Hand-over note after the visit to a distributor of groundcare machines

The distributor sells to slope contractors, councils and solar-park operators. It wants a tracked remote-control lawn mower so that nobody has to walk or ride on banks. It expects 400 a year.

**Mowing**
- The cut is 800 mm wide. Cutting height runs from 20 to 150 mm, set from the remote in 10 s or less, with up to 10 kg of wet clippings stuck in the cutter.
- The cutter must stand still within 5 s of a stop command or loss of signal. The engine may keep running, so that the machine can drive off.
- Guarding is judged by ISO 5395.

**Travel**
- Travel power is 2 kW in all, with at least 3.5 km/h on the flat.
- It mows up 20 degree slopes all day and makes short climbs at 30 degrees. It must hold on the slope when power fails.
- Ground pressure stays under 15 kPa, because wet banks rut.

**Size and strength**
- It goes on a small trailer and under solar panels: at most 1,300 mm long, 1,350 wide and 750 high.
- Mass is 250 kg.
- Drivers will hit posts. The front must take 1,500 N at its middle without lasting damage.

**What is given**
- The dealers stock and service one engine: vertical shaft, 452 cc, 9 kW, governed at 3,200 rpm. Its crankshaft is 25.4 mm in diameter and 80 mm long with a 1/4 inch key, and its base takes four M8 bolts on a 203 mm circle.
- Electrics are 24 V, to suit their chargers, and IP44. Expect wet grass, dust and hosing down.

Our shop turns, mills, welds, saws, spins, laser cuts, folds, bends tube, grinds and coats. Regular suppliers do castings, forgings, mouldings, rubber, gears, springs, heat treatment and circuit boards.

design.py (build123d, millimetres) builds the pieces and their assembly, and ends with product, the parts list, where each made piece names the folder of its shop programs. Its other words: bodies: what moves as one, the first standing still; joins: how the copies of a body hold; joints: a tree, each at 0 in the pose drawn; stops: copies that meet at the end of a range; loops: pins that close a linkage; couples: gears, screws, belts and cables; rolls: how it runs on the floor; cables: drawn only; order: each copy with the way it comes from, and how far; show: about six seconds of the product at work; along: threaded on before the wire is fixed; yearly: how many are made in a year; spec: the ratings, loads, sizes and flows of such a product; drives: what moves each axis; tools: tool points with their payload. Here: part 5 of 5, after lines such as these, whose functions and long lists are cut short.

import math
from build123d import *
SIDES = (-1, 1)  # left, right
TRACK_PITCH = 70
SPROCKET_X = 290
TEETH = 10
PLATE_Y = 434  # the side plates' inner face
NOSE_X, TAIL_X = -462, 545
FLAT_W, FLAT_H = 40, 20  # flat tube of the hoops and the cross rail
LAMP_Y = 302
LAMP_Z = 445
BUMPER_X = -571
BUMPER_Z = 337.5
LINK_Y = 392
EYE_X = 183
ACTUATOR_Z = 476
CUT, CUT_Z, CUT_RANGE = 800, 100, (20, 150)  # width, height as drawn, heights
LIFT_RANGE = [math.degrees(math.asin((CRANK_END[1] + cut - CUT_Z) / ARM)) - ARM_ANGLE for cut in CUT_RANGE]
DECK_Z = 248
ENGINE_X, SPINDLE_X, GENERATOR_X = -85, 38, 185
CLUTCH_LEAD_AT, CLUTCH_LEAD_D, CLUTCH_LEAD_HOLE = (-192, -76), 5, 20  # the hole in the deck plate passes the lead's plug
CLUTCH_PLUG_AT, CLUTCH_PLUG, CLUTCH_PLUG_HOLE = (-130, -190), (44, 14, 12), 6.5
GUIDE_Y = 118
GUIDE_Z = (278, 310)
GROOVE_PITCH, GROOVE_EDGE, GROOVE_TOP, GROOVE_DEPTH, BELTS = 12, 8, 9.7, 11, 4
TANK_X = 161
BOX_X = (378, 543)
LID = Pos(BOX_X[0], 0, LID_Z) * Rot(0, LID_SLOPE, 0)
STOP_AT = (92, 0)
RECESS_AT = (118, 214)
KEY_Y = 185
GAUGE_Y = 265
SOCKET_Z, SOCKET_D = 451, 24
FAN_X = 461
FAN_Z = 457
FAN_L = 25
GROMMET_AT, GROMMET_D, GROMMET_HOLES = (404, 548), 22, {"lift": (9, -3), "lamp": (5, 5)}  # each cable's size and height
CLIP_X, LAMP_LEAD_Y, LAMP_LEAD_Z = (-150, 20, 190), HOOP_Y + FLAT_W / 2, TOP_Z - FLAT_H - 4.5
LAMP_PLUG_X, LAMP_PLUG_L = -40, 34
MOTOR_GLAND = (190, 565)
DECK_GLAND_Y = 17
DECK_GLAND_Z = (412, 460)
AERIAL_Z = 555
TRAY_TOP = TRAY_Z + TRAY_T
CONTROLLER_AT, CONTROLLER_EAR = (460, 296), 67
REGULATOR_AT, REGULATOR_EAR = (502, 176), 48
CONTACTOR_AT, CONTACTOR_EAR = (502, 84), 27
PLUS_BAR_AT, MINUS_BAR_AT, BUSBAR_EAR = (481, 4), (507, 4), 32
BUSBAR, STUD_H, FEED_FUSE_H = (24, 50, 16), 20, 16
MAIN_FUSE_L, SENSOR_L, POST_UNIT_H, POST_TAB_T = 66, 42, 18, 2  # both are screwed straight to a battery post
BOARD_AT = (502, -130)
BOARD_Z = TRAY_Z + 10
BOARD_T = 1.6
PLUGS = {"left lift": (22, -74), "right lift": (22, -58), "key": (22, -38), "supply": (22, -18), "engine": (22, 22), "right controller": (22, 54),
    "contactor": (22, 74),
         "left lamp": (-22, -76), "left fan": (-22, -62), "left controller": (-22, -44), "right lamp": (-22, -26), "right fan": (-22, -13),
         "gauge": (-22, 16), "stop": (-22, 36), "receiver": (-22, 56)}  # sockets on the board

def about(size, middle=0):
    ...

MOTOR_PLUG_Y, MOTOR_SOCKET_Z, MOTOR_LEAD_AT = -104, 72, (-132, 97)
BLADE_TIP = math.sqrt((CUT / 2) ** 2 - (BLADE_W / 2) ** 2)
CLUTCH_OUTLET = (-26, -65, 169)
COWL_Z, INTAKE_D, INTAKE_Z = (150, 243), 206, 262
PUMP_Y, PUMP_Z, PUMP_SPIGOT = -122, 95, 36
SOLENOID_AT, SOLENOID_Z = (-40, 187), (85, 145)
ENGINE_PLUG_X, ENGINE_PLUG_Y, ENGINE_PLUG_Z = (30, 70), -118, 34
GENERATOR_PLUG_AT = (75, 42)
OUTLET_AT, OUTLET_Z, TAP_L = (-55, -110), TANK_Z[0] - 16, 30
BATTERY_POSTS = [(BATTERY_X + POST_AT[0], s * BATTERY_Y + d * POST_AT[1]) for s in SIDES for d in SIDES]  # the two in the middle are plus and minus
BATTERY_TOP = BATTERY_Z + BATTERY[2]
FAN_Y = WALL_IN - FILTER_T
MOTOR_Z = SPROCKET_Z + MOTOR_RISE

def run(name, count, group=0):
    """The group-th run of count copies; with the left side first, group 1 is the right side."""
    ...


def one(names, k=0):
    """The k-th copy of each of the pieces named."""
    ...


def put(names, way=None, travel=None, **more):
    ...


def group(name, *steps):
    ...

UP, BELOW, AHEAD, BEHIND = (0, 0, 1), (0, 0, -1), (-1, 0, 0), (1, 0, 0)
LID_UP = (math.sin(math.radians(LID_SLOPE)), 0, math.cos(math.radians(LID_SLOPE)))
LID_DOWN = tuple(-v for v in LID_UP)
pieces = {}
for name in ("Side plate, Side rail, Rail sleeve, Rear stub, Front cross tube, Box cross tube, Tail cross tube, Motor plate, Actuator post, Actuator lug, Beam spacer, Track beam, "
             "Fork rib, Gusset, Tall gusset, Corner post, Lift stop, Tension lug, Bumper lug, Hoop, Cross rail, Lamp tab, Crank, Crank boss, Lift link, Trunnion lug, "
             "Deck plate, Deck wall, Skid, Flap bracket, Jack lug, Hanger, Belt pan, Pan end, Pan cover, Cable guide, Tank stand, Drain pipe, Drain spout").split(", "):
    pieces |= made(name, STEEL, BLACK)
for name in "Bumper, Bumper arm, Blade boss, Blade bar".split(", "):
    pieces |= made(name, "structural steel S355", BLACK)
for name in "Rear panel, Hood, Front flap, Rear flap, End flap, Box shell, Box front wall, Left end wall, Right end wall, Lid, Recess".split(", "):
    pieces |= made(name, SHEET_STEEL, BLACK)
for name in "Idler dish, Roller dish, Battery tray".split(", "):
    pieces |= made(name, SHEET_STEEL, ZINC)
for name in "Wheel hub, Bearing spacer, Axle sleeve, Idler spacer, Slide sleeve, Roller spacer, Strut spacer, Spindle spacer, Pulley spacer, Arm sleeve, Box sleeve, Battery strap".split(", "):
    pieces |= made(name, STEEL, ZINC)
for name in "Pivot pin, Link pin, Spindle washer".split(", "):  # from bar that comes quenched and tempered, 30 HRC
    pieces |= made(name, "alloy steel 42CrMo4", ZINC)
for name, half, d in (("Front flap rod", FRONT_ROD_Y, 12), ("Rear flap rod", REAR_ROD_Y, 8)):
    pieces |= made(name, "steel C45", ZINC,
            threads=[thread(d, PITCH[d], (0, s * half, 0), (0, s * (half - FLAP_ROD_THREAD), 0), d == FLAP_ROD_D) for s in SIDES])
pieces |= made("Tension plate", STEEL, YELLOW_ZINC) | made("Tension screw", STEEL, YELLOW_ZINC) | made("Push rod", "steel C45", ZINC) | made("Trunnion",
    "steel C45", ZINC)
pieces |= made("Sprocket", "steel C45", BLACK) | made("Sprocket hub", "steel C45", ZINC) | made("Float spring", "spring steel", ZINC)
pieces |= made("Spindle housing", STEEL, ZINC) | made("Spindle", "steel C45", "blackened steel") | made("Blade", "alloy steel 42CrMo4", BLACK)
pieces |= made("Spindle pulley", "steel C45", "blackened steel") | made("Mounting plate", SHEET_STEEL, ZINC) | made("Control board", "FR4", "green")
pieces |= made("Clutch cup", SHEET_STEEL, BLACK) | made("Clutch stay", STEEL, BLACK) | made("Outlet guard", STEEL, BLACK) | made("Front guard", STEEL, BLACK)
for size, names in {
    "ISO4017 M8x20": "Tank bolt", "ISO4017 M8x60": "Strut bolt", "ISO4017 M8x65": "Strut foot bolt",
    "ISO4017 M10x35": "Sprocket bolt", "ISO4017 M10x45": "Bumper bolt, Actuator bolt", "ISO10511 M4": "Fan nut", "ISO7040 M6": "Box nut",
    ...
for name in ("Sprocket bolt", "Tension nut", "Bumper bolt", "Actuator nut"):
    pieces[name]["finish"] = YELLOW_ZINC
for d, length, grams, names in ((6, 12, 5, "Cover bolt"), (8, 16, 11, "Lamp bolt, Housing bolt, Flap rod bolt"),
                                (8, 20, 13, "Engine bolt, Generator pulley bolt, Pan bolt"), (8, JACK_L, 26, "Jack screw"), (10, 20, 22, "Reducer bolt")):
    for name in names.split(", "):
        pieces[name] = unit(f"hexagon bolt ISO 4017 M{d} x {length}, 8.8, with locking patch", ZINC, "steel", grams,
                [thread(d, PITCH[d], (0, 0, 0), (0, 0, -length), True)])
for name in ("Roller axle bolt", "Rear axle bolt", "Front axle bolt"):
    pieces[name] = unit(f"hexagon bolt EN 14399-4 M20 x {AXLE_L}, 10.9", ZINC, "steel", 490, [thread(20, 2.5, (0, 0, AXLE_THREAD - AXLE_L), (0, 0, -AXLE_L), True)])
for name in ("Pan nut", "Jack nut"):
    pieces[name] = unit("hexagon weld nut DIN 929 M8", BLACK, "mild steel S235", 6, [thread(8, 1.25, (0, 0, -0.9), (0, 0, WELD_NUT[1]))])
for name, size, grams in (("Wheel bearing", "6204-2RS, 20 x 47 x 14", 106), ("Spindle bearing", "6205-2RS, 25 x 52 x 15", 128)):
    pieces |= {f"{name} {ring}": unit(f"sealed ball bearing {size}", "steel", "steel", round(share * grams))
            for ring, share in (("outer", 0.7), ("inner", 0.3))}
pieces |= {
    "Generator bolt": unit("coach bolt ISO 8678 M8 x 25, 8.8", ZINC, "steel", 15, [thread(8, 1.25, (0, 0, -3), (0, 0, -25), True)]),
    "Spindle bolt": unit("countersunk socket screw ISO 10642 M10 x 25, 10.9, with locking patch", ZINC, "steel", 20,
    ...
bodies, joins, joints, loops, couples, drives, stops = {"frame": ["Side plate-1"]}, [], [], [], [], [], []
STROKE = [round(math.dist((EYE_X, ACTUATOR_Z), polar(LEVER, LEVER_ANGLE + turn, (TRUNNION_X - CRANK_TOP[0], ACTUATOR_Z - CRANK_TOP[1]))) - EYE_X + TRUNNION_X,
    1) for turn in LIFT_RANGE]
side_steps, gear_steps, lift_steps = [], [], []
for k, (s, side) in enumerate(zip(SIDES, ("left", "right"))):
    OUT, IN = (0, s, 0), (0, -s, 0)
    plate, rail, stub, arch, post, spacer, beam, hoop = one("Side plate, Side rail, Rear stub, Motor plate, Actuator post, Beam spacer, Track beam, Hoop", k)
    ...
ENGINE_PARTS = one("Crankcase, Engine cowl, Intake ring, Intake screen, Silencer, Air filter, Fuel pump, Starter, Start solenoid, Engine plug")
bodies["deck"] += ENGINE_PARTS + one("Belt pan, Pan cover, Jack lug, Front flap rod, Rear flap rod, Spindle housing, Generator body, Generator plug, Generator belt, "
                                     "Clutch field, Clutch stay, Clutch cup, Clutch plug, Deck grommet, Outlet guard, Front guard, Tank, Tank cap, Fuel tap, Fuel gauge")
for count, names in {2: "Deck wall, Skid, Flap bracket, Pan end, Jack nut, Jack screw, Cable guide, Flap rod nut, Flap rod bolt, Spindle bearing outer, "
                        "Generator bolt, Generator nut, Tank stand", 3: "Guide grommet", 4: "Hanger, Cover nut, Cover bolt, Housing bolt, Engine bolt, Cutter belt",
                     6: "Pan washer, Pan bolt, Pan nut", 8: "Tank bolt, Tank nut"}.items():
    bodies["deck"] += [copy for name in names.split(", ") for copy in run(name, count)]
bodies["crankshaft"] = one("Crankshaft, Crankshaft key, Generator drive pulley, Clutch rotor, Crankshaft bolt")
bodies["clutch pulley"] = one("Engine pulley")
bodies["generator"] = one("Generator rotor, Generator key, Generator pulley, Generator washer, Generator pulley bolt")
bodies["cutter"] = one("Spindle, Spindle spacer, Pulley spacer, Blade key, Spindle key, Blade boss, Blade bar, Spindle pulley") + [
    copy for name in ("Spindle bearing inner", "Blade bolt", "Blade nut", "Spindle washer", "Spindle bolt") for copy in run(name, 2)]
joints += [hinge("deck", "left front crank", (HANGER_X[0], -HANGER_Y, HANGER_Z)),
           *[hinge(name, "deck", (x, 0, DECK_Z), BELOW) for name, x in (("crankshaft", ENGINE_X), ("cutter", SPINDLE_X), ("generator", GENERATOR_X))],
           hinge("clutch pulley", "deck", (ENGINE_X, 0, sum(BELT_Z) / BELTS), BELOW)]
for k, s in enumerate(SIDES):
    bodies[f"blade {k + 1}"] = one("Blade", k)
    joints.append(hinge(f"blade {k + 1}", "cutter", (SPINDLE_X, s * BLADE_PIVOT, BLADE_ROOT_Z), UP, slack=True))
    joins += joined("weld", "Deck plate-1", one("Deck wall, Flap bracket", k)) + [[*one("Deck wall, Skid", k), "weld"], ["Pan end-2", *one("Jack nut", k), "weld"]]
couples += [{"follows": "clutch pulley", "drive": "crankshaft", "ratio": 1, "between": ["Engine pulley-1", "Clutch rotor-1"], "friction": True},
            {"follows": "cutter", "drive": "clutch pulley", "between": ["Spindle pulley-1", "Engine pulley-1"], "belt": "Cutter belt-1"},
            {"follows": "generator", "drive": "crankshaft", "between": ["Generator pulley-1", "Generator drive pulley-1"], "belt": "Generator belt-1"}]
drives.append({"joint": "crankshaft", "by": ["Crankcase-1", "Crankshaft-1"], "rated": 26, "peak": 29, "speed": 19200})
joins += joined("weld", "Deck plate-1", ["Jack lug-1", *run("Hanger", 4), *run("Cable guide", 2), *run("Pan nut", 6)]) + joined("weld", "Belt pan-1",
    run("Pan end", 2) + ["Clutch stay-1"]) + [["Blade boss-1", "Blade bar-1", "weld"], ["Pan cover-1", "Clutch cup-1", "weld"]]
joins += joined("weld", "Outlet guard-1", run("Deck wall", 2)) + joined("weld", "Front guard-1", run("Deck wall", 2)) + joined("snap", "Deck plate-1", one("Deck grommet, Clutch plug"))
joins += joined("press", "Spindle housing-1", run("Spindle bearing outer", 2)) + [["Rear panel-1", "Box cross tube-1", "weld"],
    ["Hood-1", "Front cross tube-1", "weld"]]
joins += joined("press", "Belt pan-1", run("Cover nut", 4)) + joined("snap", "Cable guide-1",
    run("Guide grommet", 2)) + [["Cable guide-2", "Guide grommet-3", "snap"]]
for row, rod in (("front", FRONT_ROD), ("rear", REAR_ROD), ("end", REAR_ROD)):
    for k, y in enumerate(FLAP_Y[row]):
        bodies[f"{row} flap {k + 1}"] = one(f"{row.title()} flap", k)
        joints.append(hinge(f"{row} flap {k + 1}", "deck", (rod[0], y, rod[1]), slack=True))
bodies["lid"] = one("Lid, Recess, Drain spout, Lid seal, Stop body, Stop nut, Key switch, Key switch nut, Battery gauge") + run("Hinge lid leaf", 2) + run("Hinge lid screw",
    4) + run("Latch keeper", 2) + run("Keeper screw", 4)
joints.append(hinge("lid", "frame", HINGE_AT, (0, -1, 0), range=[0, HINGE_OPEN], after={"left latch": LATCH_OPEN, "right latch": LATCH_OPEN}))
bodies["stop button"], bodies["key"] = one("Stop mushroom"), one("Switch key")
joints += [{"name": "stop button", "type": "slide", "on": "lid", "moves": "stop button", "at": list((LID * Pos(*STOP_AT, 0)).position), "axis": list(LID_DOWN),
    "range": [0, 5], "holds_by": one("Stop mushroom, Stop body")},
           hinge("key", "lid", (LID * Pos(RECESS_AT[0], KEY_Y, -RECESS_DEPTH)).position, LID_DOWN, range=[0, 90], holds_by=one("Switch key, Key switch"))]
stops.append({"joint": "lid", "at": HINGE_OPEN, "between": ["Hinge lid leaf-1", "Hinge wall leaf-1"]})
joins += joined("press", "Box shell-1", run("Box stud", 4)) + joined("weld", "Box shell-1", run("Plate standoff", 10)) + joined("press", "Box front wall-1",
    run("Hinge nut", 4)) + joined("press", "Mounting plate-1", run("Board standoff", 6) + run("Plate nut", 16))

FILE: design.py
joins += [["Box shell-1", "Box front wall-1", "weld"], ["Lid-1", "Recess-1", "weld"], ["Lid-1", "Lid seal-1", "glue"], ["Battery gauge-1", "Recess-1", "snap"]]

joins += [["Recess-1", "Drain spout-1", "weld"], ["Box shell-1", "Drain pipe-1", "weld"]]

order = [
    *side_steps, group("hood", put(["Hood-1"]), put(run("Lamp tab", 2), BEHIND, 60)),
    put(["@left side"]), put(one("Front cross tube, Box cross tube, Tail cross tube, Cross rail"), (0, 1, 0), 100), put(["@hood"], (0, 1, 0), 100),
    put(["Rear panel-1"], (0, 1, 0), 100), put(["@right side"], (0, 1, 0), 100),
    put(run("Corner post", 2), BEHIND, 100), put(run("Cable clip", 6) + run("Lamp plug", 2), BELOW, 30), put(run("Box sleeve", 4), UP, 40),
    *[step for k in (0, 1) for step in (put(one("Lamp body, Lamp reflector, Lamp lens", k), path=[[60, 0, 0], [0, 0, -600]]),
        put(one("Lamp bolt", k), BELOW, 25))],
    *gear_steps,
    group("blade bar", put(["Blade boss-1"]), put(["Blade bar-1"], BELOW, 40), put(run("Blade", 2), BELOW, 40), put(run("Blade bolt", 2), BELOW, 40),
        put(run("Blade nut", 2), UP, 30)),
    group("spindle", put(["Spindle housing-1"]), put(["Spindle bearing outer-1", "Spindle bearing inner-1"], BELOW, 30), put(["Spindle spacer-1"], UP, 70),
          put(["Spindle bearing outer-2", "Spindle bearing inner-2"], UP, 30), put(["Spindle-1"], UP, 120), put(["Pulley spacer-1"], UP, 40),
          put(["Blade key-1", "Spindle key-1"], (0, 1, 0), 60)),
    group("pan cover", put(["Pan cover-1"]), put(["Clutch cup-1"], UP, 30)),
    # The clutch stands in its cup while the belts are rolled on, and slides on to the crankshaft as the pan goes up
    group("belt pan", put(["Belt pan-1"]), put(run("Pan end", 2) + ["Clutch stay-1"], UP, 100), put(run("Jack nut", 2), AHEAD, 20), put(run("Cover nut", 4), UP, 100),
          put(["@spindle"], BELOW, 100), put(run("Housing bolt", 4), UP, 100),
          put(["Spindle pulley-1"], UP, 100), put(["Spindle washer-2"], UP, 30), put(["Spindle bolt-2"], UP, 50),
          put(["@pan cover"], BELOW, 70), put(run("Cover bolt", 4), BELOW, 80),
          put(one("Clutch field, Clutch rotor, Engine pulley"), UP, 120), put(run("Cutter belt", BELTS), in_place="wound")),
    group("deck", put(["Deck plate-1"]), put(run("Deck wall", 2) + run("Flap bracket", 2) + ["Jack lug-1"], BELOW, 30), put(["Front guard-1"], BELOW, 40), put(run("Skid", 2), BELOW, 30),
          put(["Outlet guard-1"], BEHIND, 40),
          put(run("Hanger", 4) + run("Cable guide", 2) + run("Pan nut", 6), UP, 40), put(run("Guide grommet", 3), BEHIND, 20),
          put(ENGINE_PARTS + ["Crankshaft-1"], UP, 200), put(run("Engine bolt", 4), BELOW, 150), put(["Crankshaft key-1"], BEHIND, 30),
          put(["Generator drive pulley-1"], BELOW, 160), put(one("Generator body, Generator rotor, Generator plug"), UP, 300), put(run("Generator bolt", 2), BELOW, 160),
          put(run("Generator nut", 2), UP, 30),
          put(["Generator key-1"], BEHIND, 30), put(["Generator pulley-1"], BELOW, 130), put(["Generator washer-1"], BELOW, 110),
          put(["Generator pulley bolt-1"], BELOW, 130),
          put(["Generator belt-1"], in_place="wound"), put(["@belt pan"], BELOW, 130), put(run("Pan washer", 6), BELOW, 130),
          put(run("Pan bolt", 6), BELOW, 150), put(["Crankshaft bolt-1"], BELOW, 110), put(run("Jack screw", 2), BEHIND, 80),
          put(one("Deck grommet, Clutch plug"), UP, 20),
          put(["@blade bar"], BELOW, 60), put(["Spindle washer-1"], BELOW, 30), put(["Spindle bolt-1"], BELOW, 50),
          put(run("Tank stand", 2), UP, 280), put(run("Tank bolt", 4), BELOW, 150), put(run("Tank nut", 4), UP, 30),
          put(one("Tank, Tank cap, Fuel tap, Fuel gauge"), UP, 130),
          put(run("Tank bolt", 4, 1), UP, 80), put(run("Tank nut", 4, 1), BELOW, 30),
          put(run("Front flap", 10), AHEAD, 100), put(["Front flap rod-1"], (0, -1, 0), 880), put(["Flap rod nut-1"], (0, -1, 0), 30),
          put(["Flap rod nut-2"], (0, 1, 0), 30),
          group("rear flaps", put(["Rear flap rod-1"]), put(run("Rear flap", 10) + run("End flap", 2), (0, -1, 0), 900)), put(["@rear flaps"], BEHIND, 60),
          put(["Flap rod bolt-1"], (0, -1, 0), 30), put(["Flap rod bolt-2"], (0, 1, 0), 30)),
    group("bumper", put(["Bumper-1"]), put(run("Bumper arm", 2), BEHIND, 150), put(run("Arm sleeve", 4), BELOW, 40),
          put(run("Bumper plug", 2), BEHIND, 20)), put(["@bumper"], AHEAD, 150),
    put(run("Bumper washer", 4), UP, 30), put(run("Bumper bolt", 4), UP, 60), put(run("Bumper nut", 4), BELOW, 30),
    group("mounting plate", put(["Mounting plate-1"]), put(run("Board standoff", 6) + run("Plate nut", 16), BELOW, 20),
        put(run("Motor controller", 2) + one("Regulator, Contactor, Plus busbar, Busbar"), UP, 80),
          put(run("Unit screw", 12), UP, 80), put(["Control board-1"], UP, 80), put(run("Board screw", 6), UP, 80)),
    group("box", put(["Box shell-1"]), put(["Box front wall-1"], AHEAD, 30), put(["Left end wall-1"], (0, -1, 0), 30), put(["Right end wall-1"], (0, 1, 0), 30),
        put(run("Plate standoff", 10) + ["Drain pipe-1"], UP, 260), put(run("Box stud", 4), UP, 260),
          put(run("Hinge nut", 4), BEHIND, 30), put(["@mounting plate"], UP, 260), put(run("Plate screw", 10), UP, 250),
          *[step for k, s in enumerate(SIDES) for step in (
              put(one("Filter frame, Filter mat", k), UP, 220), put(one("Fan frame, Fan impeller", k), UP, 220),
              *([put(["Fan guard-1"], (0, s, 0), 20)] if k else []), put(run("Fan screw", 4, k), (0, s, 0), 50),
              put(run("Fan nut", 4, k), (0, -s, 0), 12), put(one("Grommet", k), (0, s, 0), 20), put(one("Latch base, Latch lever", k), BEHIND, 30))],
          put(run("Latch screw", 4), AHEAD, 20), put(run("Gland", 4) + run("Motor gland", 2), AHEAD, 30),
          put(run("Gland nut", 4) + run("Motor gland nut", 2), BEHIND, 20),
          put(["Receiver-1"], path=[[20, 0, 0], [0, 0, 80]]), put(["Aerial-1"], AHEAD, 30),
          put(["Charging socket-1"], BEHIND, 40), put(["Socket nut-1"], AHEAD, 40),
          put(run("Battery tray", 2), path=[[0, 0, 30], [4, 0, 0], [0, 0, 230]]), put(run("Battery", 2), UP, 260), put(run("Battery strap", 2), UP, 260),
          put(run("Strap screw", 4), UP, 250), put(one("Main fuse, Battery sensor"), UP, 80), put(run("Terminal screw", 4), UP, 80)),
    put(["@box"], UP, 320), put(run("Box nut", 2), path=[[0, 0, -50], [-30, 0, 0], [0, 0, -300]]), put(run("Box nut", 2, 1), BELOW, 330),
    put(["@deck"], BELOW, 620), *lift_steps, put(run("Track", 2), in_place="wound"),
    group("lid", put(["Lid-1"]), put(["Recess-1"], LID_DOWN, 40), put(["Drain spout-1"], LID_DOWN, 20), put(["Lid seal-1"], LID_DOWN, 50), put(run("Latch keeper", 2), BEHIND, 20),
        put(run("Keeper screw", 4), AHEAD, 20),
          *[put(one("Hinge lid leaf, Hinge wall leaf", k), path=[[-10, 0, 3], [0, 0, 80]]) for k in (0, 1)], put(run("Hinge lid screw", 4), LID_DOWN, 40),
          put(one("Stop body, Stop mushroom"), LID_UP, 70), put(one("Key switch, Switch key"), LID_UP, 70), put(["Battery gauge-1"], LID_UP, 70),
          put(one("Stop nut, Key switch nut"), LID_DOWN, 60)),
    put(["@lid"], UP, 150, aside={lever: [12, 0, 0] for lever in run("Latch lever", 2)}), put(run("Hinge wall screw", 4), AHEAD, 30),
]


def lead(d, finish, *corners):
    """A cable along corners, each bent round; a body's name among them holds for the corners that follow."""
    body, points = "frame", []
    for c in corners:
        if isinstance(c, str):
            body = c
        else:
            points.append((body, Vector(c)))
    ways = [(b[1] - a[1]).normalized() for a, b in zip(points, points[1:])]
    through = [(*points[0], ways[0])]
    for (body, p), before, after in zip(points[1:], ways, ways[1:]):
        setback = 3.3 * d * math.tan(math.radians(before.get_angle(after)) / 2)
        through += [(body, p - before * setback, before), (body, p + after * setback, after)]
    through.append((*points[-1], ways[-1]))
    return {"d": d, "finish": finish, "through": [[body, [round(v, 1) for v in p], [round(v, 3) for v in way]] for body, p, way in through]}


def down(x, y, z, height):
    """The last two corners of a cable that comes down on a terminal from the height."""
    return (x, y, height), (x, y, z)


def plug(name, height):
    return down(BOARD_AT[0] + PLUGS[name][0], BOARD_AT[1] + PLUGS[name][1], BOARD_Z + BOARD_T, height)


def on_lid(*corners):
    return "lid", *[(LID * Pos(c)).position for c in corners], "frame"


# Supply rails
#   24 V traction, 125 A slow fuse on the plus post: two 12 V batteries in series, held up by the generator through the regulator (27.6 V, 60 A); 16 mm2 cores
#     the sensor on the minus post lets the regulator feed the drives in full but the batteries with 6 A at most, and lowers its voltage as they warm
#   24 V control: the plus busbar's 10 A fuse, the board's own, then the key switch; the charging socket, for a 5 A charger, is joined in ahead of the key
#   5 V, 1 A: the board's converter, for its processor, the receiver and the choke servo
# Loads and inputs
#   track motors, 49 A rated and 98 A peak, with their Hall sensors and 0.8 A brakes: one controller each, behind the contactor;
#     three 6 mm2 cores and seven signal wires, a bundle of 13, in a conduit of 18 to the motor's plug
#   controllers' speed, direction and brake inputs: the board's processor, through the controller leads
#   contactor coil, 0.17 A: the board's driver, in series with the stop button, which so cuts the traction rail, the lift, the start and clutch relays and earths the ignition
#   lift actuators, 3 A each: the board's up and down relays, through the lift conduits
#   starter, 60 A: the starter cable, which its solenoid switches, and the earth cable; solenoid, ignition and choke servo: the board, through the engine loom and its plug
#   blade clutch, 2 A: the board's clutch relay, on the radio's blade channel, through the engine loom and the clutch plug; the stop button, the key, loss of radio
#     or a broken wire drops it, and the brake stops the blade; the start relay is fed through its closed contact, so the engine cranks only with the blade off
#   lamps, 0.4 A each: the board's lamp relay; fans, 0.13 A each: the board's driver; gauge, key switch and receiver: their own sockets on the board
# Every lead that leaves the box ends outside it in a keyed plug or a ring lug, so box, deck and motors come off with their leads whole
RED, SHEATH, CONDUIT = "#b01818 plastic", "black rubber", "black plastic"
(POST_X_AT, OUTER_POST), INNER_POST, POST_Z = BATTERY_POSTS[3], BATTERY_POSTS[2][1], BATTERY_TOP + 3
FUSE_STUD, SENSOR_STUD = [(POST_X_AT, s * (INNER_POST + length - 10), BATTERY_TOP + POST_UNIT_H + 5) for s, length in zip(SIDES, (MAIN_FUSE_L, SENSOR_L))]
(PLUS_IN, PLUS_OUT), (BUS_LEFT, BUS_RIGHT) = [[(x, y + s * 16, TRAY_TOP + BUSBAR[2] + 10) for s in SIDES] for x, y in (PLUS_BAR_AT, MINUS_BAR_AT)]
FEED = (*PLUS_BAR_AT, TRAY_TOP + BUSBAR[2] + FEED_FUSE_H)
ENGINE_PLUG, SOLENOID_X = [ENGINE_X + x for x in ENGINE_PLUG_X], ENGINE_X + SOLENOID_AT[0]
PLUG_Z, SOLENOID_FOOT = DECK_Z + ENGINE_PLUG_Z, DECK_Z + SOLENOID_Z[0]
CONTACTOR_IN, CONTACTOR_OUT = [(CONTACTOR_AT[0], CONTACTOR_AT[1] + s * 11, TRAY_TOP + 70) for s in SIDES]
STRIP_X, STRIP_Z, LOW, HIGH = about(104, CONTROLLER_AT[0]), TRAY_TOP + 51, *DECK_GLAND_Z
FUEL_Z = DECK_Z + PUMP_Z
CLUTCH_PLUG_X, CLUTCH_PLUG_LINE = about(CLUTCH_PLUG[0], CLUTCH_PLUG_AT[0]), (CLUTCH_PLUG_AT[1], DECK_Z + CLUTCH_PLUG[2] / 2)
REGULATOR_Y, REGULATOR_Z = about(66, REGULATOR_AT[1]), TRAY_TOP + 46

cables = [
    lead(8, SHEATH, (POST_X_AT, -OUTER_POST, POST_Z + 2), (417, -165, 548), (417, -62, 548), (402, -28, 549), (402, 28, 549), (417, 62, 548), (417, 165, 548),
        (POST_X_AT, OUTER_POST, POST_Z + 2)),  # battery link
    lead(8, RED, FUSE_STUD, (440, -70, 559), (484, -46, 554), *down(*PLUS_IN, 480)),  # battery plus, behind the fuse
    lead(8, SHEATH, SENSOR_STUD, (440, 52, 558), (BUS_RIGHT[0], INNER_POST, 551), *down(*BUS_RIGHT, 460)),  # battery minus
    lead(3, SHEATH, (POST_X_AT, 62, BATTERY_TOP + POST_UNIT_H), (410, 52, 560), (494, 34, 552), (500, 60, 488),
        *down(REGULATOR_AT[0], REGULATOR_Y[0], REGULATOR_Z, 488)),  # battery sensor
    lead(8, RED, PLUS_OUT, (484, 50, CONTACTOR_IN[2]), CONTACTOR_IN),
    lead(8, RED, CONTACTOR_OUT, (505, 130, 465), *down(STRIP_X[1], 272, STRIP_Z, 465)),  # plus, right controller
    lead(8, RED, CONTACTOR_OUT, (535, 90, 475), (535, 55, 520), (535, -200, 520), *down(STRIP_X[1], -320, STRIP_Z, 500)),  # plus, left controller
    lead(8, SHEATH, BUS_RIGHT, (534, 45, 395), (534, 110, 400), (535, 140, 440), (535, 230, 460), *down(STRIP_X[1], 320, STRIP_Z, 475)),  # minus, right controller
    lead(8, SHEATH, BUS_LEFT, (506, -45, 420), (506, -200, 440), *down(STRIP_X[1], -272, STRIP_Z, 460)),  # minus, left controller
    lead(6, RED, *down(485, REGULATOR_Y[1], REGULATOR_Z, 450)[::-1], (473, 150, 450), (473, 90, 410), PLUS_OUT),  # regulator plus
    lead(6, SHEATH, *down(520, REGULATOR_Y[0], REGULATOR_Z, 448)[::-1], (526, 100, 448), (522, 45, 445), BUS_RIGHT),  # regulator minus
    lead(4, RED, (519, 5, SOCKET_Z), (503, 5, SOCKET_Z), (503, -25, 478), (506, -140, 478), (515, -168, 465), (515, -168, 415), plug("key", 415)[1]),
    lead(4, SHEATH, (519, -5, SOCKET_Z), *down(*BUS_LEFT, SOCKET_Z)),  # charging socket
    lead(4, RED, FEED, (*PLUS_BAR_AT, 432), (496, -60, 445), (510, -125, 450), *plug("supply", 440)),
    lead(4, SHEATH, BUS_LEFT, (534, -40, 400), (534, -110, 400), *plug("supply", 398)),
    lead(4, SHEATH, (524, CONTACTOR_AT[1], 415), (537, 50, 420), *plug("contactor", 420)),
    lead(4, SHEATH, (BOX_X[0] + 9, 0, AERIAL_Z - 13), (BOX_X[0] + 9, 0, 490), (468, -20, 490), *plug("receiver", 475)),
    lead(4, SHEATH, *down(STRIP_X[1], -CONTROLLER_AT[1], STRIP_Z, 480)[::-1], *plug("left controller", 480)),
    lead(4, SHEATH, *down(STRIP_X[1], CONTROLLER_AT[1], STRIP_Z, 492)[::-1], (524, 120, 492), *plug("right controller", 492)),
    # From the lid, each with a loop at the hinge
    lead(5, SHEATH, *on_lid((*STOP_AT, -42), (STOP_AT[0], 0, -62), (55, 0, -62), (30, -30, -9), (12, -60, -9), (12, -110, -9)), (415, -135, 570),
        (420, -100, 560), (472, -94, 560), *plug("stop", 520)),
    lead(6, SHEATH, *on_lid((RECESS_AT[0], KEY_Y - 9, -42), (112, 140, -36), (70, 130, -33), (14, 120, -10), (14, 70, -10)), (425, 45, 572), (470, 75, 548),
        (515, 62, 500), *plug("key", 500)),
    lead(4, SHEATH, *on_lid((RECESS_AT[0], GAUGE_Y, -40), (RECESS_AT[0], GAUGE_Y, -58), (85, GAUGE_Y, -58), (45, 280, -8), (12, 295, -8), (12, 335, -8)),
        (420, 350, 570), (470, 310, 525), (495, 200, 505), (495, -60, 505), *plug("gauge", 500)),
    # To the deck, each with a loop for the lift
    lead(8, RED, PLUS_OUT, (455, DECK_GLAND_Y, LOW), (322, DECK_GLAND_Y, LOW), (322, 190, LOW), "deck", (322, 190, 310), (322, GUIDE_Y, GUIDE_Z[1]),
        (70, GUIDE_Y, GUIDE_Z[1]), (20, 215, 300), *down(SOLENOID_X, SOLENOID_AT[1] + 9, SOLENOID_FOOT - 10, 285)),  # starter
    lead(8, SHEATH, BUS_LEFT, (485, -26, LOW), (440, -DECK_GLAND_Y, LOW), (322, -DECK_GLAND_Y, LOW), (322, -190, LOW), "deck", (322, -190, 310),
        (322, -GUIDE_Y, GUIDE_Z[1]), (215, -GUIDE_Y, GUIDE_Z[1]), (60, -90, 300), (16, -38, 290)),  # earth
    lead(13, SHEATH, *down(488, REGULATOR_Y[0], REGULATOR_Z, 480)[::-1], (484, 40, 480), (450, DECK_GLAND_Y, HIGH), (300, DECK_GLAND_Y, HIGH), (300, 190, HIGH),
         "deck", (300, 190, 290), (GENERATOR_X + GENERATOR_PLUG_AT[0], 24, DECK_Z + GENERATOR_PLUG_AT[1])),  # generator, 3 x 6 mm2
    lead(10, CONDUIT, *plug("engine", 470)[::-1], (490, -45, 462), (450, -DECK_GLAND_Y, HIGH), (300, -DECK_GLAND_Y, HIGH), (300, -190, HIGH),
         "deck", (300, -190, GUIDE_Z[0]), (300, -GUIDE_Y, GUIDE_Z[0]), (90, -GUIDE_Y, GUIDE_Z[0]), (ENGINE_PLUG[1], ENGINE_PLUG_Y - 3, PLUG_Z)),  # engine loom
    # From the engine's plug: the solenoid's coil, the ignition's stop wire and the choke servo
    lead(3, RED, "deck", (ENGINE_PLUG[1], ENGINE_PLUG_Y + 8, PLUG_Z), (52, -100, 270), (52, 110, 270), (5, 200, 270),
        *down(SOLENOID_X + 12, SOLENOID_AT[1], SOLENOID_FOOT, 270)),
    lead(3, SHEATH, "deck", (ENGINE_PLUG[0], ENGINE_PLUG_Y + 5, PLUG_Z), (-100, -116, PLUG_Z), *down(-140, -104, DECK_Z + COWL_Z[0], PLUG_Z)),
    lead(5, SHEATH, "deck", (ENGINE_PLUG[0], ENGINE_PLUG_Y - 5, PLUG_Z), (-130, -150, PLUG_Z), (-130, -150, 373), (-173, -150, 373)),
    # Blade clutch, 2 x 1 mm2: from the engine's plug to its own, and its lead down into the pan ahead of the belts
    lead(CLUTCH_LEAD_D, SHEATH, "deck", (ENGINE_PLUG[0], ENGINE_PLUG_Y - 9, PLUG_Z - 5), (-78, -140, 268), (-78, *CLUTCH_PLUG_LINE), (CLUTCH_PLUG_X[1], *CLUTCH_PLUG_LINE)),
    lead(CLUTCH_LEAD_D, SHEATH, "deck", (CLUTCH_PLUG_X[0], *CLUTCH_PLUG_LINE), (CLUTCH_LEAD_AT[0], *CLUTCH_PLUG_LINE), (*CLUTCH_LEAD_AT, 270),
        (*CLUTCH_LEAD_AT, CLUTCH_OUTLET[2]), (-150, *CLUTCH_OUTLET[1:]), (ENGINE_X + CLUTCH_OUTLET[0], *CLUTCH_OUTLET[1:])),
    lead(10, SHEATH, "deck", *down(TANK_X + OUTLET_AT[0], OUTLET_AT[1], OUTLET_Z - TAP_L, FUEL_Z)[::-1], (20, PUMP_Y, FUEL_Z),
        (ENGINE_X + PUMP_SPIGOT, PUMP_Y, FUEL_Z)),
    lead(10, SHEATH, "deck", (ENGINE_X - PUMP_SPIGOT, PUMP_Y, FUEL_Z), (-150, PUMP_Y, FUEL_Z), (-195, -100, FUEL_Z), (-253, -100, FUEL_Z)),
]
for s, side in zip(SIDES, ("left", "right")):
    def at(*corners):
        return [(x, s * y, z) for x, y, z in corners]
    (gland_y, gland_z), x, far = MOTOR_GLAND, GROMMET_AT[0], s > 0
    lift_z, lamp_z, y = GROMMET_AT[1] + GROMMET_HOLES["lift"][1], GROMMET_AT[1] + GROMMET_HOLES["lamp"][1], LAMP_LEAD_Y
    cables += [
        lead(18, CONDUIT, *at((SPROCKET_X, PLATE_Y + MOTOR_LEAD_AT[0], MOTOR_Z + MOTOR_LEAD_AT[1]), (SPROCKET_X, gland_y, gland_z), (BOX_X[0] + 8, gland_y, gland_z))),
        lead(13, SHEATH, *at((BOX_X[0] + 8, gland_y, gland_z), (438, gland_y, gland_z), (422, CONTROLLER_AT[1], gland_z), (STRIP_X[0], CONTROLLER_AT[1], STRIP_Z))),
        lead(9, CONDUIT, f"{side} actuator", *at((EYE_X - 7, LINK_Y, ACTUATOR_Z + 46), (220, LINK_Y, ACTUATOR_Z + 46)), "frame",
             *at((300, 430, 520), (x, 432, lift_z), (x, 352, lift_z), (470, 335, 510)), *[(522, 200, 510)] * far, *plug(f"{side} lift", 510 - 20 * (not far))),
        lead(5, SHEATH, *at((NOSE_X + 46, LAMP_Y, LAMP_Z), (-395, LAMP_Y, LAMP_Z), (-400, 330, 380), (NOSE_X + FLAT_H + 3, y, 375),
            (NOSE_X + FLAT_H + 3, y, 505),
                            (-420, y, 533), (-197, y, LAMP_LEAD_Z), (LAMP_PLUG_X - LAMP_PLUG_L / 2, y, LAMP_LEAD_Z))),
        lead(5, SHEATH, *at((LAMP_PLUG_X + LAMP_PLUG_L / 2, y, LAMP_LEAD_Z), (290, y, LAMP_LEAD_Z), (x, y, 585), (x, y, lamp_z),
                            (x, 340, lamp_z), (470, 290, 497)), *[(472, 60, 497), (472, -120, 510)] * far, *plug(f"{side} lamp", 510 - 60 * (not far))),
        lead(3, SHEATH, *at((FAN_X + 22, FAN_Y - FAN_L, FAN_Z + 57), (FAN_X + 22, 345, FAN_Z + 57), (500, 300, 524)),
            *([(500, 60, 524), (490, -110, 524)] if far else [(485, -230, 489)]), *plug(f"{side} fan", 465 + 35 * far)),
    ]

REVOLUTION = TEETH * TRACK_PITCH  # travel for one turn of the sprockets


def scene(seconds, lift, travel, revs):
    turn = -360 * travel / REVOLUTION
    return {"move": {"left lift": lift, "right lift": lift, "roll": travel, "left sprocket": turn, "right sprocket": turn,
                     **{joint: 360 * revs for joint in ("crankshaft", "left fan", "right fan")}}, "seconds": seconds, "steady": True}


product = {
    "name": "Tracked remote-control lawn mower, 800 mm cut",
    "yearly": 400,
    "pieces": pieces, "bodies": bodies, "joins": joins, "joints": joints, "loops": loops, "couples": couples, "stops": stops, "drives": drives,
    "rolls": {"along": [-1, 0, 0], "wheels": []},
    "tools": [{"on": "Blade-2", "at": [SPINDLE_X, BLADE_TIP, CUT_Z], "payload_kg": 0}],
    "cables": cables, "order": order,
    "show": [scene(1.5, STROKE[0], 0, 3), scene(2.5, STROKE[0], 700, 8), scene(1, STROKE[1], 700, 10), scene(1.5, 0, 0, 12)],
    "spec": {"size": [None, 1240, 640], "grams": 250000, "volts": 24, "watts": 2000, "ip": 44,
             "work": [{"drive": "left lift", "by": "motor", "out": "left front crank", "travel": round(LIFT_RANGE[1] - LIFT_RANGE[0]), "newtons": 6500,
                 "rated": 1500}],  # half of 10 kg of wet clippings, on top of the deck's own weight
             "loads": [{"on": "Bumper-1", "newtons": 1500, "way": [1, 0, 0], "at": [BUMPER_X, 0, BUMPER_Z]}, {"joint": "left sprocket", "newton_metres": 170},
                 {"joint": "cutter", "newton_metres": 100}]},  # the cutter's is the most that the clutch passes
}
